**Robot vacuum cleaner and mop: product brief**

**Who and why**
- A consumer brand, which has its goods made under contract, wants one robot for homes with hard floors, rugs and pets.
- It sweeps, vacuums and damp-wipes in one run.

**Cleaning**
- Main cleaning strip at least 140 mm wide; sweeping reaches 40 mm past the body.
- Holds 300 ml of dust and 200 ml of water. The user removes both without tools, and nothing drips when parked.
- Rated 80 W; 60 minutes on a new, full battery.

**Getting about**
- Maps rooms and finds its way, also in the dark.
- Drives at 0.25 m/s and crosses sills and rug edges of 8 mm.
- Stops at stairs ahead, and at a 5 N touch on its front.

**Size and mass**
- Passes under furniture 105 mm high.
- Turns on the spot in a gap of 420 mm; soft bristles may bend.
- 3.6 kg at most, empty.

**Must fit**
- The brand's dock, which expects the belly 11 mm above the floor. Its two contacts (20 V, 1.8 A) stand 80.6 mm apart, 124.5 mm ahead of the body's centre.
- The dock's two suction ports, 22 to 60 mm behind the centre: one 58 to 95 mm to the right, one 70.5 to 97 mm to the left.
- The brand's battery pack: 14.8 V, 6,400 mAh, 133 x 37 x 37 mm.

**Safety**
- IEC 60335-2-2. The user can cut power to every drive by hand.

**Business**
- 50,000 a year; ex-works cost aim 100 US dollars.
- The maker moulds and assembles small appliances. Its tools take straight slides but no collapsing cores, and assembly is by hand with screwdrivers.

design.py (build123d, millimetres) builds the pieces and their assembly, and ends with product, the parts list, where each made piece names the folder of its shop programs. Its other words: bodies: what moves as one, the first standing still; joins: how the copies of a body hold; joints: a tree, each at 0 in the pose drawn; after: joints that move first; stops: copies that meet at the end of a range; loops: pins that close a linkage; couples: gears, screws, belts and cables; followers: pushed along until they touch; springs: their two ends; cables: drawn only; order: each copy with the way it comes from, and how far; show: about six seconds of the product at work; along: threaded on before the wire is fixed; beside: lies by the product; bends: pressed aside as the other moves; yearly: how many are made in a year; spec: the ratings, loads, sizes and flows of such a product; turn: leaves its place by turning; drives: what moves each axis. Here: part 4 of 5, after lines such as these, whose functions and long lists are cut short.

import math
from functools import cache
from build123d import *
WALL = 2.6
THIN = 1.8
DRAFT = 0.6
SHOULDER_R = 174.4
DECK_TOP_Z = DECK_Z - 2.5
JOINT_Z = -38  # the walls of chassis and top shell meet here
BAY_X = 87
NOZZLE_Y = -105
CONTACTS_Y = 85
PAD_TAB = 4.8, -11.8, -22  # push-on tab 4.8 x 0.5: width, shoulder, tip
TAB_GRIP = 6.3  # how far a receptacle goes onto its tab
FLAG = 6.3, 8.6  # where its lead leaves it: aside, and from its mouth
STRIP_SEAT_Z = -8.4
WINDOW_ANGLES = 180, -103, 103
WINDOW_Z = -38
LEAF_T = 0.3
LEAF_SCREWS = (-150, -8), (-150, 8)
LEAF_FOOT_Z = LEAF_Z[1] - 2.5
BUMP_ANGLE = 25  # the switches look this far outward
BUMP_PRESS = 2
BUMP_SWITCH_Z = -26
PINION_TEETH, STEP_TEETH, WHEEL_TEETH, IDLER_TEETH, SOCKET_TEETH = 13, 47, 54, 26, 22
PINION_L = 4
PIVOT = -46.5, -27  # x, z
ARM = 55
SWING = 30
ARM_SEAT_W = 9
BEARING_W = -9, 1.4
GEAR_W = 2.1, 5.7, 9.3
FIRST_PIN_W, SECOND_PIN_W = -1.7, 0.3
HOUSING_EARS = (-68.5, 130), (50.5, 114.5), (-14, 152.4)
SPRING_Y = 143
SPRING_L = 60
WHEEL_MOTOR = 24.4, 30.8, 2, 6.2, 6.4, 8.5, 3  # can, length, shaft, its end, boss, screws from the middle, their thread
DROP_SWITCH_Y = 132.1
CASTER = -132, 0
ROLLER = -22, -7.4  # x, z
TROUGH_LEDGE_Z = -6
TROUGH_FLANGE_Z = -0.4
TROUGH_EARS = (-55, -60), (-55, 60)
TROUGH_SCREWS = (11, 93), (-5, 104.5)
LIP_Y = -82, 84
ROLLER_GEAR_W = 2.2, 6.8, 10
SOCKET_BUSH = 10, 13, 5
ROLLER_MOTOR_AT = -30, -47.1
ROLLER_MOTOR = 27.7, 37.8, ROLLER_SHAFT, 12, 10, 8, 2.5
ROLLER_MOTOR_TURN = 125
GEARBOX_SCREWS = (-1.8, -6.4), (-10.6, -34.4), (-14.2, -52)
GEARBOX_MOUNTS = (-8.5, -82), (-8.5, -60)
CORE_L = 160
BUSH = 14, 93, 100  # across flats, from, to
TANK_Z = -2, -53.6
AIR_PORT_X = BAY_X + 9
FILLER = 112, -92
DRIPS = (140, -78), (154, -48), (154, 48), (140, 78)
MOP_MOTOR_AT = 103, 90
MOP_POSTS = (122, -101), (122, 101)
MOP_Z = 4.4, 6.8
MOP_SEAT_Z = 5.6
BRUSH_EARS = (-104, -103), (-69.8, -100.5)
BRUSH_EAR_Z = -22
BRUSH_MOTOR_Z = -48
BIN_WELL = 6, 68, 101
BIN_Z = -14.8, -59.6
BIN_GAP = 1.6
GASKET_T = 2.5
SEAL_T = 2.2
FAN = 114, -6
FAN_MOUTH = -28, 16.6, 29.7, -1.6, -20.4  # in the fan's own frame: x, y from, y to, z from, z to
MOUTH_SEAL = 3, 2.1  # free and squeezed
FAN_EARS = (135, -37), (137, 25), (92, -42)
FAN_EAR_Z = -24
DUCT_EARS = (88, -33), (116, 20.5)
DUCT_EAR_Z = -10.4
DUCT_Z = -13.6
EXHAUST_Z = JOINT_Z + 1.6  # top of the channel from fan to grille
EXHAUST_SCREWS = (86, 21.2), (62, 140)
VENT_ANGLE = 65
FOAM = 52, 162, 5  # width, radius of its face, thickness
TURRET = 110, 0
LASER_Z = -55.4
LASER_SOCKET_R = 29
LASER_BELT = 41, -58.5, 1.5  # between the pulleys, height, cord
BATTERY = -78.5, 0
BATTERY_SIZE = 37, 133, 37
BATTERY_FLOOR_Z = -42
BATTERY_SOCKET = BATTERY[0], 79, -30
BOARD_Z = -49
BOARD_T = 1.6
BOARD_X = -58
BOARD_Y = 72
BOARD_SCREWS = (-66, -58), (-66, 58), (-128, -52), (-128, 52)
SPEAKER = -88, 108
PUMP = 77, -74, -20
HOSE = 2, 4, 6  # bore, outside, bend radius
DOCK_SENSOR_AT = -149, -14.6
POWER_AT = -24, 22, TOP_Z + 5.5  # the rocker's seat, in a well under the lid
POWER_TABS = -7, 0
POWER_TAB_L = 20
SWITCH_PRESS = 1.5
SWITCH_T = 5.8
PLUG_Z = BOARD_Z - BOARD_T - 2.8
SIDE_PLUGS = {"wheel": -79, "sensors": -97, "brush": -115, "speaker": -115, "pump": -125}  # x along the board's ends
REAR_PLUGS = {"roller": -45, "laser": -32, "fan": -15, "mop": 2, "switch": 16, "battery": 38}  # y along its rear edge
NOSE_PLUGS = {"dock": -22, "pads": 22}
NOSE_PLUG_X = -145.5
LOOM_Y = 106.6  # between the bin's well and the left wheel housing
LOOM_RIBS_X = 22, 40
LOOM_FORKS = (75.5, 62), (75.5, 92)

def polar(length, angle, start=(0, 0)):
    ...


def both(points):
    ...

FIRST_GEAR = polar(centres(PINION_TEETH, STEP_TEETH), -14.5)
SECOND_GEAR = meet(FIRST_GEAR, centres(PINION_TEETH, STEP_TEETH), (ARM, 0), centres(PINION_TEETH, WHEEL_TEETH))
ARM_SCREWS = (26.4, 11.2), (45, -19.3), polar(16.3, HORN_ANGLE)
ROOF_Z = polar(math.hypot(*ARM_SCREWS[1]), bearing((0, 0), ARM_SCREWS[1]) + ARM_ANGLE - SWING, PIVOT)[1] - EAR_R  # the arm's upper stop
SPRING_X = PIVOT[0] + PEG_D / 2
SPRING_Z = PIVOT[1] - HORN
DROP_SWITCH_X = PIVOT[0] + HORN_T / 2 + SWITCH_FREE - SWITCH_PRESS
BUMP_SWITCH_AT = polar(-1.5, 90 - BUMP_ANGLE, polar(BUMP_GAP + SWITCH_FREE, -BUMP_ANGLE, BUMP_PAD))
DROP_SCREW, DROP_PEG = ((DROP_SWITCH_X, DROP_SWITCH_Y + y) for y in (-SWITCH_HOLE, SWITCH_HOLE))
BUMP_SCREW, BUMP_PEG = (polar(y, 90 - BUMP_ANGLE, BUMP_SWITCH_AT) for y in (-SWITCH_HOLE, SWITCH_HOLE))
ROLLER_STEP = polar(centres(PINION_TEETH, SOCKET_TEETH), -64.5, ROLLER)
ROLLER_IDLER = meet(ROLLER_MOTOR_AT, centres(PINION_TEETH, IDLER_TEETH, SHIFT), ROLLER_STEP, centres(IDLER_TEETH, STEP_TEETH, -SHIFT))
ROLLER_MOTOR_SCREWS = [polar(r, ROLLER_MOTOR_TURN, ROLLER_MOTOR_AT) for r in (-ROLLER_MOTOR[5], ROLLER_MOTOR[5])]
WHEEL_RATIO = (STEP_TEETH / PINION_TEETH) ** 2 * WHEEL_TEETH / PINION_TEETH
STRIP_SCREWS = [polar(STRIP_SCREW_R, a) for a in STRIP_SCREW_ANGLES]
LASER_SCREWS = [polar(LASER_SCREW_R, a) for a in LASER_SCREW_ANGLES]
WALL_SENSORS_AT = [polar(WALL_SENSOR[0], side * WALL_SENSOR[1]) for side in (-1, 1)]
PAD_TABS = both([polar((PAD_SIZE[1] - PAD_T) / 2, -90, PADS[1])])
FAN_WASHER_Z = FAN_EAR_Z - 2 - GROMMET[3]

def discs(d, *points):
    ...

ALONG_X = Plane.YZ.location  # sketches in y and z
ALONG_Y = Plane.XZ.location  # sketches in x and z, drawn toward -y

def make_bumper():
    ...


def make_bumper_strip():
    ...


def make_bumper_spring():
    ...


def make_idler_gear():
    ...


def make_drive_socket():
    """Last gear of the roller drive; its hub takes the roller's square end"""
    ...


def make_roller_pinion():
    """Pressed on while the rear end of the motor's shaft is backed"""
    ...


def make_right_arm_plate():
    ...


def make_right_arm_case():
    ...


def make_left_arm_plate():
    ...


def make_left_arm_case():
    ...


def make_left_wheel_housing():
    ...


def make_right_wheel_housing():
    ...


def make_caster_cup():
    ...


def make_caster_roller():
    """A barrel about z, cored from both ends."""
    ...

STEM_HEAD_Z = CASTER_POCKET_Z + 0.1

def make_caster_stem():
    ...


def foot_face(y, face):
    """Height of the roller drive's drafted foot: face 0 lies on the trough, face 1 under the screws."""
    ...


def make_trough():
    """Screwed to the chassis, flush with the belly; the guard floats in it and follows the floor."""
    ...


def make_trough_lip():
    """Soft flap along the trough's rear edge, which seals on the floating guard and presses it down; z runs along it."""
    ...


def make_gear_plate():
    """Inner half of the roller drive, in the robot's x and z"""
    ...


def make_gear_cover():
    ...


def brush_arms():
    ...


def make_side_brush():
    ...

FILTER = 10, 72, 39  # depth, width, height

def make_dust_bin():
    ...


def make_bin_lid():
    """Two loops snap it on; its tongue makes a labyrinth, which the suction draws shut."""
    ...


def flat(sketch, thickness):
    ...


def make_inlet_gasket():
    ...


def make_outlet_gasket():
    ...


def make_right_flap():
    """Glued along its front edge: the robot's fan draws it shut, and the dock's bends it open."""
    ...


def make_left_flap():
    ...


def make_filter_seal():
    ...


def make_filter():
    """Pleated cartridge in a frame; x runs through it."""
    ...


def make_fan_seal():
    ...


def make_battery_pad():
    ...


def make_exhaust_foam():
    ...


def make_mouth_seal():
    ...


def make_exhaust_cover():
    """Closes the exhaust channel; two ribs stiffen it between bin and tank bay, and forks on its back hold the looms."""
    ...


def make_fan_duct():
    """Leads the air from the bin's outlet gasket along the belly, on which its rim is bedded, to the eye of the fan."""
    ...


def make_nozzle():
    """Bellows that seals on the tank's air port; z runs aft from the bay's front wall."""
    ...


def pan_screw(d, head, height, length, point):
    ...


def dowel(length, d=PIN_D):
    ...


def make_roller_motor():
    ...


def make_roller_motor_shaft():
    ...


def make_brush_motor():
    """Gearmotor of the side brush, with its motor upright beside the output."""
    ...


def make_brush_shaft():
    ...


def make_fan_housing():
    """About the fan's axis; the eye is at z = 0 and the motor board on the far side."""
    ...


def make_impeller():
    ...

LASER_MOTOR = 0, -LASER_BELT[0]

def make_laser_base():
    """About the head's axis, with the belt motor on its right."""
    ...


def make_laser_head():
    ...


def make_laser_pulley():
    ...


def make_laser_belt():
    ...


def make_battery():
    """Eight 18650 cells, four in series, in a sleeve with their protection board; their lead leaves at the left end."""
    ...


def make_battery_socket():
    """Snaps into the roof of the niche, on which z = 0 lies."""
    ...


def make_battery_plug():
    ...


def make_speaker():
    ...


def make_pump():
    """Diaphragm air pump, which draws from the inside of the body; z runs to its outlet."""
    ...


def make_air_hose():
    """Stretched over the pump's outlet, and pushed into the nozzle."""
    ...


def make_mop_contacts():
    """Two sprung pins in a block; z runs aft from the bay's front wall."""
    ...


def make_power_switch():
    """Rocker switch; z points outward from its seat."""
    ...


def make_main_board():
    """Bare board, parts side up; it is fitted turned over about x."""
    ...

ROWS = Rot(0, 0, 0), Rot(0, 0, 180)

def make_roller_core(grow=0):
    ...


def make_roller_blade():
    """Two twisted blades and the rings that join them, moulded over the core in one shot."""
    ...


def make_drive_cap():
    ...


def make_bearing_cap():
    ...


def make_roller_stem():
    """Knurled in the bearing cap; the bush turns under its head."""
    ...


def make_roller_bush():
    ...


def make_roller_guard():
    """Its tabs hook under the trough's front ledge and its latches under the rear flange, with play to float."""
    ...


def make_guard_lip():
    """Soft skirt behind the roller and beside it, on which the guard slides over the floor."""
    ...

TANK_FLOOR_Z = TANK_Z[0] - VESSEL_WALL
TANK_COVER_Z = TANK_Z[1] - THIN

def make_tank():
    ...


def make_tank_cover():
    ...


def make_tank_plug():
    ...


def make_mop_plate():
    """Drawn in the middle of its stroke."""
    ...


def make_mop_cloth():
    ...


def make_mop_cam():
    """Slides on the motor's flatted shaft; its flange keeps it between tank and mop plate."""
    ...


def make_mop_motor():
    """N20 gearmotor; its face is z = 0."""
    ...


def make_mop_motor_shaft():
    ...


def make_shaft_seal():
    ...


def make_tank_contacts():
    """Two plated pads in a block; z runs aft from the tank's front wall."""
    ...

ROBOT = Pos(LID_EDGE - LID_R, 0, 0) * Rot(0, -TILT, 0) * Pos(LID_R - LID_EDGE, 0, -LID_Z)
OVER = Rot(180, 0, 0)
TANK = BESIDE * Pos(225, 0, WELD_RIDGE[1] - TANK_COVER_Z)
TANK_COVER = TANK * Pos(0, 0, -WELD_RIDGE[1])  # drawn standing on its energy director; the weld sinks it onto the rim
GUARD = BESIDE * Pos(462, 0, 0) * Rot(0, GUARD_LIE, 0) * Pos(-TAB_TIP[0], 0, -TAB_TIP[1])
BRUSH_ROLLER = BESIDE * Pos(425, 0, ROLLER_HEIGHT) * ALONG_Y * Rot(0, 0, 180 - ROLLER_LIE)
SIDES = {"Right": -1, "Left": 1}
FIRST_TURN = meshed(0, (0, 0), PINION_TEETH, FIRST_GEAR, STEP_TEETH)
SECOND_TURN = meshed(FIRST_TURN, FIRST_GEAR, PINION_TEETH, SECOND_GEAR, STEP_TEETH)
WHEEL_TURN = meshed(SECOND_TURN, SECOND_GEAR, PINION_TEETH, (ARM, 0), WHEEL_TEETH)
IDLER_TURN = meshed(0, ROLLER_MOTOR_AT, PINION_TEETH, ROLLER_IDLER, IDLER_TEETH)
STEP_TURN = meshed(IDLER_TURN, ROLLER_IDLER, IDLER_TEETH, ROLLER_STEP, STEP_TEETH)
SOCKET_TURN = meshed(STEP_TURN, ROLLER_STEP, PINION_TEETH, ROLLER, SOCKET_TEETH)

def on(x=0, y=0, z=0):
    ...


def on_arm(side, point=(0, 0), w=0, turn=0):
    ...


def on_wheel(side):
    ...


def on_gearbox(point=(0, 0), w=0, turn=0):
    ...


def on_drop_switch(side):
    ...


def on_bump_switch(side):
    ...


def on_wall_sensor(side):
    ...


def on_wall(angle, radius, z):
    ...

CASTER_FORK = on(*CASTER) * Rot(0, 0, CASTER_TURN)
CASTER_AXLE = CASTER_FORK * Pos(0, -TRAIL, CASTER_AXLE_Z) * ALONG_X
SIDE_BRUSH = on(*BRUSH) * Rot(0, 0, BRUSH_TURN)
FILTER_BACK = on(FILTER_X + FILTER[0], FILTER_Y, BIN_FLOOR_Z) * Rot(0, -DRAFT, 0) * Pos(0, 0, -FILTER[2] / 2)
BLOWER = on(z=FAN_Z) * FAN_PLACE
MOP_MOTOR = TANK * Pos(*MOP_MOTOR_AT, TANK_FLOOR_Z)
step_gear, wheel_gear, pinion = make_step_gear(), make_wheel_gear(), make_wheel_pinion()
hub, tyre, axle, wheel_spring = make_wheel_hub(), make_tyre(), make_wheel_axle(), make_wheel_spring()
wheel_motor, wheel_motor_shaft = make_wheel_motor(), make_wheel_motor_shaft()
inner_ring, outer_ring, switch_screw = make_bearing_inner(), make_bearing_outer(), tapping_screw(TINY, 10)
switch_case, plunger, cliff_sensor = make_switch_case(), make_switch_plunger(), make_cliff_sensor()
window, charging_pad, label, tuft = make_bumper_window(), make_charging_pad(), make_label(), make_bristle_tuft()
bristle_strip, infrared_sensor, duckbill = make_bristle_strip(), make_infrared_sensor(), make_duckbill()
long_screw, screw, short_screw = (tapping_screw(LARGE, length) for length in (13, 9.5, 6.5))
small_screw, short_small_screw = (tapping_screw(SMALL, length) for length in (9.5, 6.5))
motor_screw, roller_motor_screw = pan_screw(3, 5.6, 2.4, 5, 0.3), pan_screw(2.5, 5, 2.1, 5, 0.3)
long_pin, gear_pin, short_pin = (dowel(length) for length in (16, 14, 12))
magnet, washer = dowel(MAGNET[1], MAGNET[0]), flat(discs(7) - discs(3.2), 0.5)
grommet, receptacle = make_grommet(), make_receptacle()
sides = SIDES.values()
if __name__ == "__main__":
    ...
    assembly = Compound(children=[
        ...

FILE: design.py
        ROBOT * make_bumper(),  # Bumper-1
        ROBOT * make_bumper_strip(),  # Bumper strip-1
        *[on_wall(angle, SHOULDER_R, WINDOW_Z) * window for angle in WINDOW_ANGLES],  # Bumper window
        *[on(*point, STRIP_SEAT_Z) * small_screw for point in STRIP_SCREWS],  # Strip screw
        ROBOT * make_bumper_spring(),  # Bumper spring-1
        *[on(*point, LEAF_FOOT_Z - LEAF_T) * OVER * short_small_screw for point in LEAF_SCREWS],  # Spring screw
        *[on_bump_switch(side) * switch_case for side in sides],  # Bump switch
        *[on_bump_switch(side) * plunger for side in sides],  # Bump plunger
        *[on(*point, BUMP_SWITCH_Z - SWITCH_T) * OVER * switch_screw for point in both([BUMP_SCREW])],  # Bump switch screw

        on_arm(-1) * make_right_arm_plate(),  # Right arm plate-1
        on_arm(1) * make_left_arm_plate(),  # Left arm plate-1
        on_arm(-1) * make_right_arm_case(),  # Right arm case-1
        on_arm(1) * make_left_arm_case(),  # Left arm case-1
        *[on_arm(side, point, ARM_SEAT_W + THIN) * short_small_screw for side in sides for point in ARM_SCREWS],  # Arm screw
        *[on_arm(side, turn=90) * wheel_motor for side in sides],  # Wheel motor
        *[on_arm(side) * wheel_motor_shaft for side in sides],  # Wheel motor shaft
        *[on_arm(side, point, THIN) * motor_screw for side in sides for point in both([(0, WHEEL_MOTOR[5])])],  # Wheel motor screw
        *[on_arm(side, w=GEAR_W[0] - 0.2) * pinion for side in sides],  # Wheel pinion
        *[on_arm(side, FIRST_GEAR, FIRST_PIN_W) * long_pin for side in sides],  # First gear pin
        *[on_arm(side, SECOND_GEAR, SECOND_PIN_W) * gear_pin for side in sides],  # Second gear pin
        *[on_arm(side, FIRST_GEAR, GEAR_W[0], FIRST_TURN) * step_gear for side in sides],  # First gear
        *[on_arm(side, SECOND_GEAR, GEAR_W[1], SECOND_TURN) * step_gear for side in sides],  # Second gear
        *[on_arm(side, (ARM, 0), GEAR_W[2], WHEEL_TURN) * wheel_gear for side in sides],  # Wheel gear
        *[on_arm(side, (ARM, 0), w) * outer_ring for side in sides for w in BEARING_W],  # Wheel bearing
        *[on_arm(side, (ARM, 0), w) * inner_ring for side in sides for w in BEARING_W],  # Wheel bearing inner ring
        *[on_wheel(side) * axle for side in sides],  # Wheel axle
        *[on_wheel(side) * hub for side in sides],  # Wheel hub
        *[on_wheel(side) * tyre for side in sides],  # Tyre
        ROBOT * make_right_wheel_housing(),  # Right wheel housing-1
        ROBOT * make_left_wheel_housing(),  # Left wheel housing-1
        *[on(*point, PIVOT[1] - WALL) * OVER * screw for point in both(HOUSING_EARS)],  # Housing screw
        *[on(SPRING_X, side * SPRING_Y, SPRING_Z) * ALONG_X * wheel_spring for side in sides],  # Wheel spring
        *[on_drop_switch(side) * switch_case for side in sides],  # Drop switch
        *[on_drop_switch(side) * Pos(0, -SWITCH_PRESS, 0) * plunger for side in sides],  # Drop plunger
        *[on(*point, ROOF_Z - THIN - SWITCH_T) * OVER * switch_screw for point in both([DROP_SCREW])],  # Drop switch screw

        CASTER_FORK * make_caster_cup(),  # Caster cup-1
        CASTER_AXLE * make_caster_roller(),  # Caster roller-1
        CASTER_AXLE * Pos(0, 0, -12) * dowel(24),  # Caster pin-1
        on(*CASTER, STEM_HEAD_Z) * OVER * make_caster_stem(),  # Caster stem-1

        ROBOT * make_trough(),  # Trough-1
        on(-1.4, LIP_Y[1], TROUGH_FLANGE_Z) * ALONG_Y * make_trough_lip(),  # Trough lip-1
        *[on(*point, TROUGH_LEDGE_Z) * screw for point in TROUGH_EARS],  # Trough ear screw
        *[on(*point, z) * short_small_screw for point, z in zip(TROUGH_SCREWS, (TROUGH_FLANGE_Z, TROUGH_LEDGE_Z))],  # Trough screw
        on_gearbox() * make_gear_plate(),  # Gear plate-1
        on_gearbox() * make_gear_cover(),  # Gear cover-1
        *[on_gearbox(point) * OVER * small_screw for point in GEARBOX_SCREWS],  # Gear cover screw
        *[on(x, y, foot_face(y, 1) - 0.02) * OVER * screw for x, y in GEARBOX_MOUNTS],  # Gear plate screw
        on_gearbox(ROLLER_MOTOR_AT, -2.2, ROLLER_MOTOR_TURN) * make_roller_motor(),  # Roller motor-1
        on_gearbox(ROLLER_MOTOR_AT, -2.2) * make_roller_motor_shaft(),  # Roller motor shaft-1
        *[on_gearbox(point) * roller_motor_screw for point in ROLLER_MOTOR_SCREWS],  # Roller motor screw
        on_gearbox(ROLLER_MOTOR_AT, ROLLER_GEAR_W[2] - PINION_L) * make_roller_pinion(),  # Roller pinion-1
        on_gearbox(ROLLER, 2 - SOCKET_BUSH[2]) * flat(discs(SOCKET_BUSH[1]) - discs(SOCKET_BUSH[0]), SOCKET_BUSH[2]),  # Socket bush-1
        *[on_gearbox(point, -1) * short_pin for point in (ROLLER_IDLER, ROLLER_STEP)],  # Roller gear pin
        on_gearbox(ROLLER_IDLER, ROLLER_GEAR_W[1], IDLER_TURN) * make_idler_gear(),  # Idler gear-1
        on_gearbox(ROLLER_STEP, ROLLER_GEAR_W[2], STEP_TURN) * OVER * step_gear,  # Roller step gear-1
        on_gearbox(ROLLER, ROLLER_GEAR_W[0], SOCKET_TURN) * make_drive_socket(),  # Drive socket-1

        ROBOT * make_brush_motor(),  # Brush motor-1
        SIDE_BRUSH * make_brush_shaft(),  # Brush shaft-1
        *[on(*point, BRUSH_EAR_Z - 2) * OVER * screw for point in BRUSH_EARS],  # Brush motor screw
        SIDE_BRUSH * make_side_brush(),  # Side brush-1
        *[SIDE_BRUSH * arm * tuft for arm in brush_arms()],  # Bristle tuft
        SIDE_BRUSH * Pos(0, 0, 3.4) * pan_screw(3, 5.6, 2.4, 8, 0.3),  # Brush screw-1

        ROBOT * make_dust_bin(),  # Dust bin-1
        ROBOT * make_bin_lid(),  # Bin lid-1
        FILTER_BACK * Pos(-FILTER[0], 0, 0) * make_filter(),  # Filter-1
        FILTER_BACK * ALONG_X * make_filter_seal(),  # Filter seal-1
        on(BIN_WELL[0] + BIN_GAP - GASKET_T) * ALONG_X * make_inlet_gasket(),  # Inlet gasket-1
        on(BIN_WELL[1] - BIN_GAP) * ALONG_X * make_outlet_gasket(),  # Outlet gasket-1
        on(z=BIN_Z[0]) * make_right_flap(),  # Right flap-1
        on(z=BIN_Z[0]) * make_left_flap(),  # Left flap-1
        ROBOT * make_fan_duct(),  # Fan duct-1
        *[on(*point, DUCT_EAR_Z - 2) * OVER * screw for point in DUCT_EARS],  # Duct screw
        on(*FAN, DUCT_Z - SEAL_T) * make_fan_seal(),  # Fan seal-1
        BLOWER * make_fan_housing(),  # Fan-1
        BLOWER * make_impeller(),  # Impeller-1
        BLOWER * Pos(FAN_MOUTH[0] - MOUTH_SEAL[0], 0, 0) * ALONG_X * make_mouth_seal(),  # Mouth seal-1
        *[on(*point, FAN_EAR_Z - 2) * grommet for point in FAN_EARS],  # Fan grommet
        *[on(*point, FAN_WASHER_Z) * OVER * washer for point in FAN_EARS],  # Fan washer
        *[on(*point, FAN_WASHER_Z - 0.5) * OVER * small_screw for point in FAN_EARS],  # Fan screw
        on_wall(VENT_ANGLE, FOAM[1], (DECK_TOP_Z + EXHAUST_Z) / 2) * make_exhaust_foam(),  # Exhaust foam-1
        ROBOT * make_exhaust_cover(),  # Exhaust cover-1
        *[on(*point, JOINT_Z) * OVER * short_small_screw for point in EXHAUST_SCREWS],  # Exhaust screw

        on(*TURRET) * make_laser_base(),  # Laser base-1
        on(*TURRET) * make_laser_head(),  # Laser head-1
        on(*TURRET) * Pos(*LASER_MOTOR) * make_laser_pulley(),  # Laser pulley-1
        on(*TURRET, LASER_BELT[1]) * make_laser_belt(),  # Laser belt-1
        *[on(*TURRET) * Pos(*point, LASER_Z + 2) * small_screw for point in LASER_SCREWS],  # Laser screw

        on(z=BOARD_Z) * OVER * make_main_board(),  # Main board-1
        *[on(*point, BOARD_Z - BOARD_T) * OVER * short_small_screw for point in BOARD_SCREWS],  # Board screw
        on(*BATTERY, BATTERY_FLOOR_Z + BATTERY_SIZE[2] / 2) * make_battery(),  # Battery-1
        on(*BATTERY_SOCKET) * make_battery_socket(),  # Battery socket-1
        on(*BATTERY_SOCKET) * make_battery_plug(),  # Battery plug-1
        on(*BATTERY, -WALL - 4) * make_battery_pad(),  # Battery pad-1
        on(*SPEAKER, DECK_TOP_Z) * make_speaker(),  # Speaker-1
        *[on_wall_sensor(side) * infrared_sensor for side in sides],  # Wall sensor
        on(*DOCK_SENSOR_AT, WINDOW_Z) * Rot(0, 0, 180) * infrared_sensor,  # Dock sensor-1

        *[on(*point, WINDOW_Z - 1) * OVER * short_small_screw for point in [*WALL_SENSORS_AT, DOCK_SENSOR_AT]],  # Sensor screw
        on(*POWER_AT) * OVER * make_power_switch(),  # Power switch-1
        on(*PUMP) * ALONG_Y * make_pump(),  # Pump-1
        ROBOT * make_air_hose(),  # Air hose-1
        on(BAY_X, NOZZLE_Y, JOINT_Z) * ALONG_X * make_nozzle(),  # Nozzle-1
        on(BAY_X, CONTACTS_Y, JOINT_Z) * ALONG_X * make_mop_contacts(),  # Mop contacts-1

        BRUSH_ROLLER * make_roller_core(),  # Roller core-1
        BRUSH_ROLLER * make_roller_blade(),  # Roller blade-1
        *[BRUSH_ROLLER * row * bristle_strip for row in ROWS],  # Bristle strip
        BRUSH_ROLLER * Pos(0, 0, CORE_L / 2) * make_drive_cap(),  # Drive cap-1
        BRUSH_ROLLER * OVER * Pos(0, 0, CORE_L / 2) * make_bearing_cap(),  # Bearing cap-1
        BRUSH_ROLLER * OVER * Pos(0, 0, BUSH[1]) * make_roller_bush(),  # Roller bush-1
        BRUSH_ROLLER * Pos(0, 0, 1.3 - BUSH[2]) * make_roller_stem(),  # Roller stem-1
        GUARD * make_roller_guard(),  # Roller guard-1
        GUARD * make_guard_lip(),  # Guard lip-1

        TANK * make_tank(),  # Tank-1
        TANK_COVER * make_tank_cover(),  # Tank cover-1
        TANK_COVER * Pos(*FILLER, TANK_COVER_Z + 0.1) * make_tank_plug(),  # Tank plug-1
        TANK * Pos(AIR_PORT_X, NOZZLE_Y, TANK_Z[0]) * Rot(0, DRAFT, 0) * Pos(0, 0, JOINT_Z - TANK_Z[0]) * ALONG_X * duckbill,  # Check valve-1
        *[TANK * Pos(*point, TANK_FLOOR_Z) * duckbill for point in DRIPS],  # Drip valve
        TANK * Pos(BAY_X + 1.3, CONTACTS_Y, JOINT_Z) * ALONG_X * make_tank_contacts(),  # Tank contacts-1
        MOP_MOTOR * Pos(0, 0, 1.5) * make_shaft_seal(),  # Shaft seal-1
        MOP_MOTOR * make_mop_motor(),  # Mop motor-1
        MOP_MOTOR * make_mop_motor_shaft(),  # Mop motor shaft-1
        TANK * Pos(*MOP_MOTOR_AT) * make_mop_cam(),  # Mop cam-1
        TANK * make_mop_plate(),  # Mop plate-1
        TANK * Pos(0, 0, MOP_Z[1]) * make_mop_cloth(),  # Mop cloth-1
        *[TANK * Pos(*point, MOP_SEAT_Z + 0.25) * washer for point in MOP_POSTS],  # Mop washer
        *[TANK * Pos(*point, MOP_SEAT_Z + 0.75) * short_screw for point in MOP_POSTS],  # Mop screw
    ])


def spot(place):
    return [round(v, 3) for v in place.position]


def at(x, y, z):
    return spot(on(x, y, z))


def way(x, y, z, place=ROBOT):
    return [round(v, 5) for v in (place * Pos(x, y, z)).position - place.position]


def copies(name, *numbers):
    return [f"{name}-{n}" for n in numbers]


def every(name, count):
    return copies(name, *range(1, count + 1))


FLOORWARD, TOPWARD, AFT, AHEAD, LEFT, RIGHT = way(0, 0, 1), way(0, 0, -1), way(1, 0, 0), way(-1, 0, 0), way(0, 1, 0), way(0, -1, 0)
BLACK, GLOSS, WHITE = "#39383c plastic", "#2c2c30 plastic", "white plastic"


def made(material, finish, folder=None, **words):
    return {"material": material, "finish": finish, **({"folder": folder} if folder else {}), **words}


def bought(name, finish, material, grams, **words):
    return {"bought": name, "finish": finish, "material": material, "grams": grams, **words}


def black_screw(size):
    return {"bought": size, "finish": "blackened steel"}


def face_threads(motor, pitch, depth):
    return [{"male": False, "d": motor[6], "pitch": pitch, "from": [x, 0, 0], "to": [x, 0, -depth]} for x in (-motor[5], motor[5])]


WHEEL_MOTOR_NAME = "DC motor 370, 14.4 V 4400 rpm 5 mN m, 1.6 A stalled, with knurled shaft and Hall encoder"
ROLLER_MOTOR_NAME = "DC motor 385, 12 V 9500 rpm 8 mN m, 4.3 A stalled"
BRUSH_MOTOR_NAME = "DC gear motor for side brush, 14.4 V 180 rpm 30 mN m, 0.6 A stalled"
MOP_MOTOR_NAME = "micro gear motor 12 x 10, 150:1, 12 V 220 rpm 30 mN m, 0.75 A stalled"
FAN_NAME = "brushless motor with suction fan, 14.4 V 55 W 20000 rpm, with driver and tachometer"
LASER_NAME = "laser distance scanner 5 V 2 W, 360 degrees, with belt motor"
SWITCH_NAME = "sealed long-stroke microswitch 13 x 6, pin plunger with 2.1 mm stroke, 0.5 N, 1 A 30 V"

PIECES = {
    "Chassis": made("ABS", BLACK),
    "Bottom cover": made("ABS", BLACK),
    "Top shell": made("ABS", GLOSS),
    "Lid": made("PC", GLOSS),
    "Keypad": made("silicone", "dark grey rubber"),
    "Turret cap": made("ABS", GLOSS),
    "Charging pad": made("brass C260", "nickel"),
    "Label": made("PET", WHITE),
    "Bumper": made("ABS", GLOSS),
    "Bumper strip": made("ABS", BLACK),
    "Bumper window": made("PC", "#17141a plastic"),
    "Bumper spring": made("stainless spring steel 301", "stainless steel", flexible=True),
    "Right arm plate": made("ABS", GLOSS),
    "Left arm plate": made("ABS", GLOSS),
    "Right arm case": made("ABS", GLOSS),
    "Left arm case": made("ABS", GLOSS),
    "Right wheel housing": made("ABS", BLACK),
    "Left wheel housing": made("ABS", BLACK),
    "Wheel pinion": made("acetal (POM)", WHITE),
    "First gear": made("acetal (POM)", WHITE, "step_gear"),
    "Second gear": made("acetal (POM)", WHITE, "step_gear"),
    "Roller step gear": made("acetal (POM)", WHITE, "step_gear"),
    "Wheel gear": made("acetal (POM)", WHITE),
    "Wheel axle": made("cold-heading steel C10C", "zinc steel"),
    "Wheel hub": made("ABS", GLOSS),
    "Tyre": made("TPE", "#5c5553 rubber"),
    "Wheel spring": made("spring steel", "steel"),
    "Caster cup": made("acetal (POM)", BLACK),
    "Caster roller": made("TPU", "#454245 plastic"),
    "Caster stem": made("cold-heading steel C10C", "zinc steel"),
    "Roller stem": made("cold-heading steel C10C", "zinc steel"),
    "Trough": made("ABS", GLOSS),
    "Trough lip": made("rubber EPDM", "#55607a rubber"),
    "Gear plate": made("PA6-GF30", BLACK),
    "Gear cover": made("ABS", BLACK),
    "Roller pinion": made("brass C360", "brass"),
    "Idler gear": made("acetal (POM)", WHITE),
    "Drive socket": made("acetal (POM)", BLACK),
    "Side brush": made("TPU", BLACK),
    "Dust bin": made("ABS", "clear"),
    "Bin lid": made("ABS", "clear"),
    "Inlet gasket": made("foam", "black foam"),
    "Outlet gasket": made("foam", "black foam"),
    "Filter seal": made("foam", "black foam"),
    "Fan seal": made("foam", "black foam"),
    "Mouth seal": made("foam", "black foam"),
    "Exhaust foam": made("foam", "black foam"),
    "Exhaust cover": made("ABS", BLACK),
    "Battery pad": made("foam", "black foam"),
    "Right flap": made("PET", "black plastic"),
    "Left flap": made("PET", "black plastic"),
    "Fan duct": made("ABS", BLACK),
    "Nozzle": made("silicone", "black rubber"),
    "Main board": made("FR4", "green"),
    "Roller core": made("ABS", BLACK),
    "Roller blade": made("TPE", "#55607a rubber"),
    "Drive cap": made("ABS", BLACK),
    "Bearing cap": made("ABS", BLACK),
    "Roller bush": made("acetal (POM)", BLACK),
    "Roller guard": made("ABS", BLACK),
    "Guard lip": made("TPE", "black rubber"),
    "Tank": made("ABS", GLOSS),
    "Tank cover": made("ABS", GLOSS),
    "Tank plug": made("silicone", "dark grey rubber"),
    "Mop cam": made("acetal (POM)", WHITE),
    "Mop plate": made("ABS", BLACK),
    "Mop cloth": made("fabric", "grey fabric"),
    "Wheel motor": bought(WHEEL_MOTOR_NAME, "zinc steel", "steel", 55, threads=face_threads(WHEEL_MOTOR, 0.5, 3.5)),
    "Wheel motor shaft": bought(WHEEL_MOTOR_NAME, "steel", "steel", 3),
    "Roller motor": bought(ROLLER_MOTOR_NAME, "zinc steel", "steel", 73.5, threads=face_threads(ROLLER_MOTOR, 0.45, 3)),
    "Roller motor shaft": bought(ROLLER_MOTOR_NAME, "steel", "steel", 1.5),
    "Brush motor": bought(BRUSH_MOTOR_NAME, "black plastic", "plastic", 62),
    "Brush shaft": bought(BRUSH_MOTOR_NAME, WHITE, "plastic", 3, threads=[{"male": False, "d": 3, "pitch": 0.5, "from": [0, 0, 1.4], "to": [0, 0, -6]}]),
    "Mop motor": bought(MOP_MOTOR_NAME, "zinc steel", "steel", 9),
    "Mop motor shaft": bought(MOP_MOTOR_NAME, "steel", "steel", 1),
    "Fan": bought(FAN_NAME, "black plastic", "plastic", 140),
    "Impeller": bought(FAN_NAME, WHITE, "plastic", 40),
    "Laser base": bought(LASER_NAME, "black plastic", "plastic", 120),
    "Laser head": bought(LASER_NAME, "black plastic", "plastic", 55),
    "Laser pulley": bought(LASER_NAME, WHITE, "plastic", 0.5),
    "Laser belt": bought("round belt 1.5 x 170, polyurethane", "black rubber", "rubber", 0.4),  # fitted, it is a tenth longer
    "Bump switch": bought(SWITCH_NAME, "black plastic", "plastic", 0.43),
    "Bump plunger": bought(SWITCH_NAME, "red plastic", "plastic", 0.02),
    "Drop switch": bought(SWITCH_NAME, "black plastic", "plastic", 0.43),
    "Drop plunger": bought(SWITCH_NAME, "red plastic", "plastic", 0.02),
    "Power switch": bought("rectangular rocker switch 21 x 15, cut-out 19.2 x 13, 1-pole, 10 A", "black plastic", "plastic", 4),
    "Receptacle": bought("flag receptacle for tab 4.8 x 0.5, 10 A", "tin", "brass", 0.4),
    "Battery socket": bought("snap-in wire socket, 3-pole, 3.96 pitch, keyed, 10 A", WHITE, "plastic", 1.5),
    "Battery plug": bought("wire plug, 3-pole, 3.96 pitch, keyed, 10 A", WHITE, "plastic", 1),
    "Fan grommet": bought("rubber grommet 5 x 10, for a hole of 7.5 in 2 mm", "black rubber", "rubber", 0.3),
    "Cliff sensor": bought("infrared cliff sensor module 3.3 V 20 mA, snap-in", "#77777e plastic", "plastic", 3),
    "Wall sensor": bought("infrared wall distance sensor module 3.3 V 20 mA", "black plastic", "plastic", 1.5),
    "Dock sensor": bought("infrared dock beacon receiver module 3.3 V 5 mA", "black plastic", "plastic", 1.5),
    "Battery": bought("lithium-ion battery pack 14.8 V 6400 mAh, 8 x 18650, with protection board and thermistor", "blue plastic", "cells", 400),
    "Speaker": bought("voice loudspeaker 28 mm, 8 ohm 0.5 W", "black plastic", "steel", 5.5),
    "Pump": bought("diaphragm air pump 12 V 1 W", "zinc steel", "steel", 15),
    "Air hose": bought("silicone hose 2 x 4, 35 long", "clear", "silicone", 0.4, tube=HOSE[1]),
    "Check valve": bought("silicone duckbill check valve 6 mm, snap-in", "white rubber", "silicone", 0.2),
    "Drip valve": bought("silicone duckbill valve 6 mm, snap-in, opening at 3 kPa", "white rubber", "silicone", 0.2),  # six times the full tank's head
    "Shaft seal": {"bought": "ORING 3x1"},
    "Mop contacts": bought("two-pin spring contact block, 2 A", "black plastic", "plastic", 1),
    "Tank contacts": bought("two-pad contact block, 2 A", "black plastic", "plastic", 1),
    "Filter": bought("pleated filter cartridge E11, 72 x 39 x 10", "white paper", "paper", 10),
    "Bristle tuft": bought("tuft of nylon bristles 0.2 x 58", "black plastic", "nylon", 0.3, flexible=True),
    "Bristle strip": bought("pliable nylon strip brush 14 x 153", "black plastic", "nylon", 2),
    "Wheel bearing": {"bought": "BEARING 684"},
    "Wheel bearing inner ring": {"bought": "BEARING 684"},
    "Socket bush": bought("sintered bronze bush 10 x 13 x 5", "bronze", "sintered bronze", 1.8),
    "First gear pin": {"bought": "ISO2338 2x16"},
    "Second gear pin": {"bought": "ISO2338 2x14"},
    "Roller gear pin": {"bought": "ISO2338 2x12"},
    "Caster pin": bought("knurled steel pin 2 x 24", "steel", "steel", 0.6),
    "Shell magnet": {"bought": "MAGNET 4x2"},
    "Lid magnet": {"bought": "MAGNET 4x2"},
    "Mop washer": {"bought": "ISO7089 M3"},
    "Fan washer": {"bought": "ISO7089 M3"},
    # the machine screws have a locking patch
    "Wheel motor screw": {"bought": "ISO7045 M3x5"},
    "Roller motor screw": {"bought": "ISO7045 M2.5x5"},
    "Brush screw": black_screw("ISO7045 M3x8"),
    "Shell screw": black_screw("TAPPING 2.9x13"),
    **{f"{name} screw": black_screw("TAPPING 2.9x9.5") for name in ("Cover", "Housing", "Trough ear", "Gear plate", "Brush motor", "Duct")},
    "Mop screw": black_screw("TAPPING 2.9x6.5"),
    **{f"{name} screw": black_screw("TAPPING 2.2x9.5") for name in ("Strip", "Gear cover", "Laser", "Fan")},
    **{f"{name} screw": black_screw("TAPPING 2.2x6.5") for name in ("Spring", "Arm", "Sensor", "Trough", "Board", "Pad", "Exhaust")},
    **{f"{name} switch screw": black_screw("TAPPING 2x10") for name in ("Bump", "Drop")},
}
for piece_name, piece in PIECES.items():
    if "bought" not in piece:
        piece.setdefault("folder", piece_name.lower().replace(" ", "_"))


def hinge(name, base, place, axis, **words):
    return {"name": name, "type": "hinge", "on": base, "moves": name, "at": spot(place), "axis": axis, **words}


def slide(name, base, place, axis, travel, **words):
    return {"name": name, "type": "slide", "on": base, "moves": name, "at": spot(place), "axis": axis, "range": travel, **words}


def gears(follows, drive, teeth, drive_teeth, *between):
    return {"follows": follows, "drive": drive, "ratio": -drive_teeth / teeth, "between": list(between)}


def put(names, come_from=None, travel=30, **words):
    return {"put": [names] if isinstance(names, str) else names, **({"from": come_from, "travel": travel} if come_from else {}), **words}


def group(name, *steps):
    return {"group": name, "steps": list(steps)}


def wheel_module(hand, n):
    """What the product's lists say of one wheel; n numbers its copies."""
    side, key = SIDES[hand], hand.lower()
    plate, case, housing = f"{hand} arm plate-1", f"{hand} arm case-1", f"{hand} wheel housing-1"
    motor, shaft, pinion_copy = (f"{name}-{n}" for name in ("Wheel motor", "Wheel motor shaft", "Wheel pinion"))
    first, second, last = (f"{name} gear-{n}" for name in ("First", "Second", "Wheel"))
    peg, post = (at(x, side * SPRING_Y, SPRING_Z) for x in (SPRING_X, SPRING_X + SPRING_L))
    hub_copy, tyre_copy, axle_copy, *pins = (f"{name}-{n}" for name in ("Wheel hub", "Tyre", "Wheel axle", "First gear pin", "Second gear pin"))
    outer, inner, motor_screws = (copies(name, 2 * n - 1, 2 * n) for name in ("Wheel bearing", "Wheel bearing inner ring", "Wheel motor screw"))
    screws = copies("Arm screw", 3 * n - 2, 3 * n - 1, 3 * n)
    arm, outboard, inboard = f"{key} suspension", way(0, side, 0), way(0, -side, 0)
    return {
        "bodies": {
            arm: [plate, case, motor, *outer, *pins, *motor_screws, *screws],
            f"{key} wheel": [hub_copy, tyre_copy, axle_copy, *inner, last],
            f"{key} second gear": [second],
            f"{key} first gear": [first],
            f"{key} rotor": [shaft, pinion_copy],
            f"{key} drop switch": [f"Drop plunger-{n}"],
            f"{key} bump switch": [f"Bump plunger-{n}"],
        },
        "joins": [
            *[[copy, plate, "press"] for copy in pins + outer],  # light fits: floors and shoulders keep pins and bearings in place
            *[[axle_copy, copy, "press"] for copy in inner],  # a close sliding fit between the axle's shoulder and the gear
            [pinion_copy, shaft, "press"], [axle_copy, hub_copy, "press"], [axle_copy, last, "press"], [tyre_copy, hub_copy, "overmould"],
        ],
        "joints": [
            hinge(arm, "frame", on_arm(side), LEFT, range=[0, SWING]),
            hinge(f"{key} wheel", arm, on_wheel(side), LEFT),
            hinge(f"{key} second gear", arm, on_arm(side, SECOND_GEAR), LEFT),
            hinge(f"{key} first gear", arm, on_arm(side, FIRST_GEAR), LEFT),
            hinge(f"{key} rotor", arm, on_arm(side), LEFT),
            slide(f"{key} drop switch", "frame", on_drop_switch(side) * Pos(-1.5, 5, SWITCH_T / 2), AHEAD, [0, SWITCH_PRESS]),
            slide(f"{key} bump switch", "frame", on_bump_switch(side) * Pos(-1.5, 5, SWITCH_T / 2), way(0, -1, 0, on_bump_switch(side)), [0, BUMP_PRESS]),
        ],
        "stops": [{"joint": arm, "at": 0, "between": [case, housing]}, {"joint": arm, "at": SWING, "between": [case, housing]}],
        "couples": [
            gears(f"{key} second gear", f"{key} wheel", PINION_TEETH, WHEEL_TEETH, second, last),
            gears(f"{key} first gear", f"{key} second gear", PINION_TEETH, STEP_TEETH, first, second),
            gears(f"{key} rotor", f"{key} first gear", PINION_TEETH, STEP_TEETH, pinion_copy, first),
        ],
        "followers": [
            {"joint": f"{key} drop switch", "between": [f"Drop plunger-{n}", case], "toward": 1},
            {"joint": f"{key} bump switch", "between": [f"Bump plunger-{n}", "Bumper-1"], "toward": -1},
        ],
        "springs": [{"copy": f"Wheel spring-{n}", "from": [arm, peg], "to": ["frame", post]}],
        "drives": [{"joint": f"{key} wheel", "by": [motor, shaft], "rated": 0.2, "peak": 0.47, "speed": round(4400 * 6 / WHEEL_RATIO)}],  # peak at the bridge's 0.5 A
        "order": [
            group(f"{key} wheel", put(hub_copy), put(tyre_copy, in_place="poured"), put(axle_copy, inboard, 35)),  # the tyre is moulded over the hub
            group(
                arm, put(plate), put(pins, outboard, 10), put([outer[0], inner[0]], inboard, 10), put([outer[1], inner[1]], outboard, 10),
                put([motor, shaft], inboard, 35), put(motor_screws, outboard, 15), put(pinion_copy, outboard, 10),
                put(f"@{key} wheel", inboard, 30), put(first, outboard, 20), put(second, outboard, 20),
                put(last, outboard, 15), put(case, outboard, 20), put(screws, outboard, 15),
            ),
            put(f"@{arm}", TOPWARD, 100),
            put(housing, TOPWARD, 50),
            put([f"Drop switch-{n}", f"Drop plunger-{n}"], TOPWARD, 20),
            put(f"Wheel spring-{n}", TOPWARD, 15),
            put([f"Bump switch-{n}", f"Bump plunger-{n}"], TOPWARD, 30),
            put([f"Drop switch screw-{n}", f"Bump switch screw-{n}"], TOPWARD, 20),
        ],
    }


RIGHT_WHEEL, LEFT_WHEEL = wheel_module("Right", 1), wheel_module("Left", 2)


def wheels(word):
    return RIGHT_WHEEL[word] + LEFT_WHEEL[word]


TANK_UP, TANK_DOWN = way(0, 0, 1, TANK), way(0, 0, -1, TANK)
DRIVE_END, BUSH_END = way(0, 0, 1, BRUSH_ROLLER), way(0, 0, -1, BRUSH_ROLLER)

ORDER = [
    put("Chassis-1"),
    group("caster", put("Caster cup-1"), put("Caster stem-1", FLOORWARD, 40), put("Caster roller-1", FLOORWARD), put("Caster pin-1", way(-1, 0, 0, CASTER_FORK), 40)),
    put("@caster", FLOORWARD, 50),
    put("Trough-1", FLOORWARD, 60),
    put("Trough lip-1", FLOORWARD, 10),
    put(every("Trough ear screw", 2) + every("Trough screw", 2), FLOORWARD, 20),
    put(every("Cliff sensor", 6) + every("Charging pad", 2), FLOORWARD),
    put(every("Pad screw", 2), FLOORWARD, 20),
    put([*every("Receptacle", 2), "Battery socket-1"], TOPWARD, 40),
    group("roller motor", put(["Roller motor-1", "Roller motor shaft-1"]), put("Roller pinion-1", RIGHT, 10)),
    group(
        "roller drive", put("Gear plate-1"), put(["Socket bush-1", *every("Roller gear pin", 2)], RIGHT, 15),
        put("@roller motor", LEFT), put(every("Roller motor screw", 2), RIGHT, 15),
        *[put(f"{name}-1", RIGHT, 15) for name in ("Drive socket", "Roller step gear", "Idler gear", "Gear cover")],
        put(every("Gear cover screw", 3), LEFT, 12),
    ),
    *wheels("order"),
    put(every("Housing screw", 6), TOPWARD, 45),
    put("@roller drive", TOPWARD, 70),
    put(every("Gear plate screw", 2), TOPWARD),
    put(["Brush motor-1", "Brush shaft-1"], TOPWARD, 60),
    put(every("Brush motor screw", 2), TOPWARD, 40),
    put("Fan duct-1", TOPWARD, 50),
    put(every("Duct screw", 2), TOPWARD, 45),
    put("Fan seal-1", TOPWARD, 40),
    group("fan", put(["Fan-1", "Impeller-1"]), put(every("Fan grommet", 3), TOPWARD, 20), put("Mouth seal-1", way(-1, 0, 0, BLOWER), 10)),
    put("@fan", TOPWARD, 40),
    put(every("Fan washer", 3), TOPWARD),
    put(every("Fan screw", 3), TOPWARD),
    put("Exhaust foam-1", TOPWARD),
    put("Exhaust cover-1", TOPWARD),
    put(every("Exhaust screw", 2), TOPWARD),
    group("pump", put("Air hose-1"), put("Pump-1", LEFT, 10), put("Nozzle-1", AFT, 10)),
    put("@pump", TOPWARD, 45),
    put(["Mop contacts-1", "Speaker-1", "Bumper spring-1"], TOPWARD, 45),
    put(every("Spring screw", 2), TOPWARD),
    put([*every("Wall sensor", 2), "Dock sensor-1"], TOPWARD),
    put(every("Sensor screw", 3), TOPWARD),
    put("Main board-1", TOPWARD),
    put(every("Board screw", 4), TOPWARD, 15),
    group("lid", put("Lid-1"), put(every("Lid magnet", 4), FLOORWARD, 10)),
    group("laser", put(["Laser base-1", "Laser head-1", "Laser pulley-1"]), put("Laser belt-1", in_place="wound")),
    group(
        "top", put("Top shell-1"), put(every("Shell magnet", 4), TOPWARD, 10), put("Turret cap-1", FLOORWARD, 80),
        put("@laser", FLOORWARD, 80), put(every("Laser screw", 4), FLOORWARD, 55), put("Keypad-1", FLOORWARD, 60),
    ),
    group("filter", put("Filter-1"), put("Filter seal-1", AFT, 10)),
    group(
        "bin", put("Dust bin-1"), put("@filter", way(0, 0, -1, FILTER_BACK), 45), put("Bin lid-1", TOPWARD, 25),
        put("Inlet gasket-1", AHEAD, 10), put("Outlet gasket-1", AFT, 10), put(["Right flap-1", "Left flap-1"], FLOORWARD, 10),
    ),
    put("@top", TOPWARD, 70),  # every loom is plugged in by now, the laser's on its loop while the shell is held over the chassis
    put(every("Shell screw", 8), FLOORWARD, 50),
    group("rocker", put("Power switch-1"), put(copies("Receptacle", 3, 4), FLOORWARD, 10)),  # its leads are drawn up through the cut-out
    put("@rocker", TOPWARD, 35),
    put("@bin", TOPWARD, 60),
    put("@lid", TOPWARD, 25),
    group("bumper", put("Bumper-1"), *[put(f"Bumper window-{k + 1}", way(*polar(-1, angle), 0), 10) for k, angle in enumerate(WINDOW_ANGLES)]),
    put("@bumper", AHEAD, 190),
    put("Bumper strip-1", FLOORWARD, 20),
    put(every("Strip screw", 6), FLOORWARD, 20),
    put("Battery-1", FLOORWARD, 50),
    put("Battery plug-1", FLOORWARD, 35),
    put("Battery pad-1", FLOORWARD, 10),
    put("Bottom cover-1", FLOORWARD, 60),
    put(every("Cover screw", 6) + every("Label", 2), FLOORWARD, 20),
    # the brush is moulded round its tufts
    group("side brush", put("Side brush-1"), *[put(f"Bristle tuft-{k + 1}", way(1, 0, 0, SIDE_BRUSH * arm), 25) for k, arm in enumerate(brush_arms())]),
    put("@side brush", FLOORWARD, 20),
    put("Brush screw-1", FLOORWARD, 15),
    group(
        "roller", put("Roller core-1"), put("Roller blade-1", in_place="poured"),  # the blades are moulded over the core
        *[put(f"Bristle strip-{k + 1}", way(0, 1, 0, BRUSH_ROLLER * row), 15) for k, row in enumerate(ROWS)],
        put("Drive cap-1", DRIVE_END, 10), put("Bearing cap-1", BUSH_END, 10), put("Roller bush-1", BUSH_END, 10), put("Roller stem-1", BUSH_END, 25),
    ),
    put("@roller", [0, 0, 1], 50),
    put("Roller guard-1", [0, 0, 1], 30),
    put("Guard lip-1", in_place="poured"),  # moulded over the guard
    group(
        "tank", put("Tank-1"), put(["Shaft seal-1", *every("Drip valve", 4)], TANK_DOWN, 65),
        put(["Mop motor-1", "Mop motor shaft-1"], TANK_DOWN, 65), put("Tank contacts-1", way(1, 0, 0, TANK), 3),
        put("Tank cover-1", TANK_DOWN), put("Tank plug-1", TANK_DOWN, 10), put("Check valve-1", way(-1, 0, 0, TANK), 20),
        put("Mop cam-1", TANK_UP, 15), put("Mop plate-1", TANK_UP, 10),
        put(every("Mop washer", 2), TANK_UP, 10), put(every("Mop screw", 2), TANK_UP, 15), put("Mop cloth-1", TANK_UP, 10),
    ),
    put("@tank", [0, 0, 1], 80),
]


def leads(d, colours, *points, across=(0, 1, 0), pitch=0, place=ROBOT, first="frame"):
    """Leads side by side through points of the robot's frame. They start on the body first, at terminals a pitch apart."""
    runs, normal = [[] for _ in colours], Vector(across)
    for k, point in enumerate(points):
        heading = (Vector(points[min(k + 1, len(points) - 1)]) - Vector(points[max(k - 1, 0)])).normalized()
        if k:
            normal = (normal - heading * normal.dot(heading)).normalized()
        apart = max(d, pitch / 3**k)
        for n, run in enumerate(runs):
            here = Vector(point) + normal * apart * (n - (len(runs) - 1) / 2)
            run.append(["frame" if k else first, spot(place * Pos(here)), way(*heading, place)])
    return [{"d": d, "finish": f"{colour} plastic", "through": run} for colour, run in zip(colours, runs)]


def to_side_plug(name, side, d, colours, *points, pin=0, **words):
    x = SIDE_PLUGS[name] + pin
    return leads(d, colours, *[(px, side * py, pz) for px, py, pz in (*points, (x, BOARD_Y + 5, PLUG_Z), (x, BOARD_Y, PLUG_Z))], **words)


def from_rear_plug(name, d, colours, *points, pin=0, **words):
    y = REAR_PLUGS[name] + pin
    return leads(d, colours, *points[::-1], (BOARD_X + 5, y, PLUG_Z), (BOARD_X, y, PLUG_Z), **words)


def to_nose_plug(name, d, colours, *points, pin=0, **words):
    y = NOSE_PLUGS[name] + pin
    return leads(d, colours, *points, (NOSE_PLUG_X - 10, y, BOARD_Z + 1), (NOSE_PLUG_X - 6, y, PLUG_Z), (NOSE_PLUG_X, y, PLUG_Z), **words)


def past_bin(y, layer):
    """From the plug at y round the rocker, through the ribs between the bin's well and the left wheel housing, onto the exhaust cover."""
    z = -2.4 * layer
    lane = (-47, y + 3, z - 47), (-45, y + 14, z - 39), (-44, 50, z - 38.5), (-30, 74, z - 38.5), (-10, 97, z - 30), (8, LOOM_Y, z - 22)
    return *lane, *[(x, LOOM_Y, z - 21) for x in LOOM_RIBS_X], (51, LOOM_Y, z - 29), (60, LOOM_Y, z - 40), (71, 104.5, z - 40)


def through_forks(layer):
    return [(*point, JOINT_Z - 1.6 - 2.4 * layer) for point in LOOM_FORKS[::-1]]


# Rails: the pack gives 14.8 V and up to 8 A through an 8 A fuse and the rocker switch; converters on the board give 5 V 2 A and 3.3 V 0.8 A;
#   the dock gives 20 V 1.8 A through the charging pads to the board's charger, which regulates 1.5 A and 16.8 V, and to the 5 V converter, so that a flat pack revives.
# Each load has a red and a black lead; a yellow one bundles its signals.
# Wheel motors: a bridge each, limited to 0.5 A to spare the gears, with the encoder on 3.3 V. Roller motor: low-side switch with shunt, cut at 2.2 A.
# Roller, pump and mop are 12 V motors, and are pulsed down to that.
# Side brush and mop: a low-side switch with shunt each, cut after a second at 0.4 A; the mop's leads run on through the bay's contacts. Pump: a low-side switch.
# Fan: 14.8 V 3.7 A on two red and two black leads, each with a 3 A contact of its own; speed and tachometer lines.
# Laser: 5 V and a serial line to the Linux module, which maps. Speaker: amplifier on 5 V.
# Cliff, wall and dock sensors: 3.3 V and an input each. Bump and drop switches: an input each.
# Stopping: the rocker switch cuts every drive; the controller stops the wheels when a drop or bump switch trips.
PAIR, TRIO, FORE_AFT, UPRIGHT = ("red", "black"), ("red", "yellow", "black"), (1, 0, 0), (0, 0, 1)


def side_looms(hand):
    side = SIDES[hand]
    wheel = (-51.2, 93.4, -19.7), (-52, 87, -20.5), (-57, 83, -27), (-64, 86, -40), (-73, 86, -51)
    drop = (DROP_SWITCH_X + 5, DROP_SWITCH_Y, -53), (-29, 131, -53.5), (-28, 122, -54.5), (-40, 116, -55), (-66, 106, -55), (-87, 87, -54)
    bump = (*polar(5, -BUMP_ANGLE, BUMP_SWITCH_AT), -29), (-109, 102, -31.5), (-104.5, 99, -42), (-101, 88, -52)
    wall = (-46, 155, WINDOW_Z - 2), (-61, 153, -40.5), (-75, 140, -42), (-84, 112, -50), (-92, 87, -53)
    front_cliff = (-149.1, 35.4, -17.5), (-148, 38, -25), (-141, 60, -40), (-131, 84, -48), (-113, 94, -56), (-103, 87, -56)
    side_cliff = (-71.1, 139.1, -17.5), (-72.5, 138.5, -25), (-82, 129, -39), (-89, 110, -50), (-95, 87, -53)
    rear_cliff = (27.8, 157.8, -17.5), (26, 158, -23), (14, 159.5, -27), (-22, 161.3, -27), (-55, 153.5, -28), (-79, 139, -35), (-93, 112, -49), (-98, 87, -53)
    return [
        *to_side_plug("wheel", side, 1.3, TRIO, *wheel, across=(0.84, 0, 0.54), first=f"{hand.lower()} suspension"),
        *to_side_plug("sensors", side, 0.9, PAIR, *drop, pin=5, pitch=10),
        *to_side_plug("sensors", side, 0.9, PAIR, *bump, pin=-3, pitch=10),
        *to_side_plug("sensors", side, 0.8, TRIO, *wall, pin=3),
        *to_side_plug("sensors", side, 0.8, TRIO, *front_cliff, pin=-5, across=FORE_AFT),
        *to_side_plug("sensors", side, 0.8, TRIO, *side_cliff, pin=1, across=FORE_AFT),
        *to_side_plug("sensors", side, 0.8, TRIO, *rear_cliff, pin=-1, across=FORE_AFT),
    ]


PUMP_LEAD = (PUMP[0], 52, PUMP[2]), (PUMP[0], 49.5, -24), (77.3, 52, -31), (77, 61, -37), (76.5, 86, -46), (72, 103, -48), (58, 107, -49)
PUMP_LEAD += (14, 107.5, -53), (0, 107.8, -56), (-14, 109.6, -58.5), (-40, 109.9, -58.5), (-62, 104, -57.5), (-100, 100, -57.8), (-121, 88, -56)
MOP_LEAD = *past_bin(REAR_PLUGS["mop"], 2), (77, 98, -46.5), (78, 89, -46), (79, 85.5, -41.5), (BAY_X - 5, CONTACTS_Y, JOINT_Z - 2)
FAN_LEAD = *past_bin(REAR_PLUGS["fan"], 0.7), *through_forks(0.7), (76, 47, -42), (84, 31, -42.3), (95, 16, -42.5), (103, 4, -41.4)
FAN_RETURN = *[(x, y, z - 1.4) for x, y, z in FAN_LEAD], (106, -0.5, -41.4)
# The laser's lead has a loop, so that it is plugged in with the shell held over the chassis; the rocker's reaches out of its cut-out.
LASER_LEAD = *past_bin(REAR_PLUGS["laser"], 0), *through_forks(0), (78.5, 52, -39.6), (87, 41, -40.5), (104, 35, -42), (120, 30, -43), (126, 37, -45), (118, 42, -48)
LASER_LEAD += (110.5, 36, -50.5), (TURRET[0], LASER_SOCKET_R, LASER_Z + 4.5)
FLAG_Z = POWER_AT[2] + POWER_TAB_L - TAB_GRIP + FLAG[1]
SWITCH_LEAD = (-46, 14.5, -54), (-39, 4, -54.5), (-37, -14, -53), (-30, -24, -48), (-24, -15, -42), (-27, 3, -38), (POWER_AT[0] + POWER_TABS[0] / 2, POWER_AT[1] - FLAG[0], FLAG_Z)
SOCKET_LEAD = (-46, 40, -53.6), (-44, 50, -54.5), (-46, 68, -54), (-47, 74, -48), (-53, 76.5, -43.5), (-66, 78, -43.5), (-76, 79, -43), (*BATTERY_SOCKET[:2], BATTERY_SOCKET[2] - 7)
PACK_LEAD = [(BATTERY[0], y, z) for y, z in ((BATTERY_SOCKET[1], BATTERY_SOCKET[2] + 13), (83, -11), (82, -6.5), (74, -6), (BATTERY_SIZE[1] / 2, -9))]
PAD_LEADS = [(x - FLAG[0], y, PAD_TAB[2] + TAB_GRIP - FLAG[1]) for x, y in PAD_TABS]
MOP_TERMINALS = [(MOP_MOTOR_AT[0] + x, MOP_MOTOR_AT[1], TANK_FLOOR_Z - 27) for x in (-4.5, 4.5)]
CABLES = [
    *side_looms("Right"),
    *side_looms("Left"),
    *to_side_plug("brush", -1, 1.2, PAIR, (-94, 96, BRUSH_MOTOR_Z), (-97, 98, -51.5), (-107, 97, -52), (-114, 88, -53)),
    *to_side_plug("pump", -1, 1, PAIR, *PUMP_LEAD, across=FORE_AFT, pitch=4),
    *to_side_plug("speaker", 1, 1, PAIR, (*SPEAKER, DECK_TOP_Z - 5), (-90, 106, -28), (-103, 95, -44), (-114, 89, -51), pitch=8),
    *leads(1.8, TRIO, *PACK_LEAD, across=FORE_AFT, pitch=3.96),
    *from_rear_plug("battery", 1.8, TRIO, *SOCKET_LEAD, across=FORE_AFT, pitch=3.96),
    *from_rear_plug("switch", 1.8, ("red", "red"), *SWITCH_LEAD, across=FORE_AFT, pitch=7),
    *from_rear_plug("mop", 1, PAIR, *MOP_LEAD, pitch=8),
    *from_rear_plug("fan", 1.3, ("red", "red", "yellow"), *FAN_LEAD, pin=-2.5, across=(0.8, 0.6, 0)),
    *from_rear_plug("fan", 1.3, ("black", "black"), *FAN_RETURN, pin=5, across=(0.8, 0.6, 0)),
    *from_rear_plug("laser", 1, TRIO, *LASER_LEAD, across=FORE_AFT),
    *from_rear_plug("roller", 1.4, PAIR[:1], (-44, -45, -49), (-37, -45.5, -42), (-35.2, -51, -39.7), pin=-1.2, across=UPRIGHT),
    *from_rear_plug("roller", 1.4, PAIR[1:], (-40, -43, -54), (-27, -44.5, -54.5), (-24.8, -51, -54.5), pin=1.2, across=UPRIGHT),
    *to_nose_plug("dock", 0.8, TRIO, (DOCK_SENSOR_AT[0], 0, WINDOW_Z), (-143, -2, -39), (-140, -14, -43), (-148, -22, -44.5)),
    *to_nose_plug("pads", 1.6, PAIR[:1], PAD_LEADS[1], (-137, 32, -26), (-143, 29, -35), (-148, 25, -44), pin=1),
    *to_nose_plug("pads", 1.6, PAIR[1:], PAD_LEADS[0], (-137, -31, -27), (-134, -22, -38), (-130, -8, -44), (-132, 8, -44.5), (-146, 20, -44.5), pin=-1),
    *leads(1, PAIR[:1], (BAY_X + 5.2, CONTACTS_Y + 4, JOINT_Z), (96.5, 89.5, -37), MOP_TERMINALS[0], place=TANK),
    *leads(1, PAIR[1:], (BAY_X + 5.2, CONTACTS_Y - 4, JOINT_Z), (101, 81.5, JOINT_Z), (107.5, 86, -36), MOP_TERMINALS[1], place=TANK),
]


def cleaning(turns):
    return {name: 360 * turns * rate for name, rate in (("side brush", 1), ("roller", 2), ("fan", 5), ("laser", 1), ("mop cam", 2))}


product = {
    "name": "Robot vacuum cleaner and mop",
    "yearly": 50000,
    "pieces": PIECES,
    "bodies": {
        "frame": ["Chassis-1"],
        **RIGHT_WHEEL["bodies"],
        **LEFT_WHEEL["bodies"],
        "caster swivel": ["Caster cup-1", "Caster pin-1"],
        "caster roller": ["Caster roller-1"],
        "roller": ["Drive socket-1"],  # fitted, the roller turns with it
        "roller step gear": ["Roller step gear-1"],
        "roller idler": ["Idler gear-1"],
        "roller rotor": ["Roller motor shaft-1", "Roller pinion-1"],
        "side brush": ["Side brush-1", "Brush shaft-1", "Brush screw-1", *every("Bristle tuft", 3)],
        "fan": ["Impeller-1"],
        "laser": ["Laser head-1"],
        "laser rotor": ["Laser pulley-1"],
        "bumper": ["Bumper-1", "Bumper strip-1", *every("Bumper window", 3), *every("Strip screw", 6)],
        "lid": ["Lid-1", *every("Lid magnet", 4)],
        "bin": ["Dust bin-1", "Bin lid-1", "Filter-1", "Filter seal-1", "Inlet gasket-1", "Outlet gasket-1", "Right flap-1", "Left flap-1"],
        "mop cam": ["Mop cam-1", "Mop motor shaft-1"],
        "mop": ["Mop plate-1", "Mop cloth-1"],
        "roller bush": ["Roller bush-1"],
    },

    "joins": [
        *wheels("joins"),
        ["Caster stem-1", "Chassis-1", "snap"], ["Caster pin-1", "Caster cup-1", "press"],
        ["Roller pinion-1", "Roller motor shaft-1", "press"],
        *[[copy, "Gear plate-1", "press"] for copy in ("Socket bush-1", *every("Roller gear pin", 2))],  # light fits, kept in by gear and cover
        *[[copy, "Lid-1", "glue"] for copy in every("Lid magnet", 4)],
        *[[copy, "Top shell-1", "glue"] for copy in every("Shell magnet", 4)],
        *[["Side brush-1", copy, "overmould"] for copy in every("Bristle tuft", 3)],
        *[[copy, "Bumper-1", "glue"] for copy in every("Bumper window", 3)],
        ["Keypad-1", "Top shell-1", "press"],
        ["Power switch-1", "Top shell-1", "snap"],
        *[[copy, "Chassis-1", "snap"] for copy in (*every("Cliff sensor", 6), "Battery socket-1")], ["Battery plug-1", "Battery socket-1", "press"],
        *[[copy, tab, "press"] for copy, tab in zip(every("Receptacle", 4), (*every("Charging pad", 2), "Power switch-1", "Power switch-1"))],
        *[[copy, "Fan-1", "snap"] for copy in every("Fan grommet", 3)], ["Mouth seal-1", "Fan-1", "glue"],
        ["Label-1", "Bottom cover-1", "glue"], ["Label-2", "Chassis-1", "glue"], ["Battery pad-1", "Battery-1", "glue"],
        ["Trough lip-1", "Trough-1", "glue"], ["Speaker-1", "Chassis-1", "glue"], ["Pump-1", "Chassis-1", "glue"], ["Fan seal-1", "Fan duct-1", "glue"],
        ["Fan duct-1", "Chassis-1", "glue"],  # its rim is bedded in sealant, and two screws hold it
        ["Air hose-1", "Pump-1", "press"], ["Air hose-1", "Nozzle-1", "press"],
        ["Bin lid-1", "Dust bin-1", "snap"], ["Filter seal-1", "Filter-1", "glue"],
        ["Inlet gasket-1", "Dust bin-1", "glue"], ["Outlet gasket-1", "Dust bin-1", "glue"],
        ["Right flap-1", "Dust bin-1", "glue"], ["Left flap-1", "Dust bin-1", "glue"],  # along one edge only: the dock's suction bends them open
        *[[copy, "Roller core-1", "glue"] for copy in (*every("Bristle strip", 2), "Drive cap-1", "Bearing cap-1")],
        ["Roller stem-1", "Bearing cap-1", "press"], ["Roller blade-1", "Roller core-1", "overmould"], ["Guard lip-1", "Roller guard-1", "overmould"],
        ["Tank cover-1", "Tank-1", "weld"], ["Tank plug-1", "Tank cover-1", "snap"], ["Tank contacts-1", "Tank-1", "glue"],
        *[[copy, "Tank-1", "snap"] for copy in ("Check valve-1", *every("Drip valve", 4))],
        ["Mop cloth-1", "Mop plate-1", "glue"],  # hook and loop
    ],
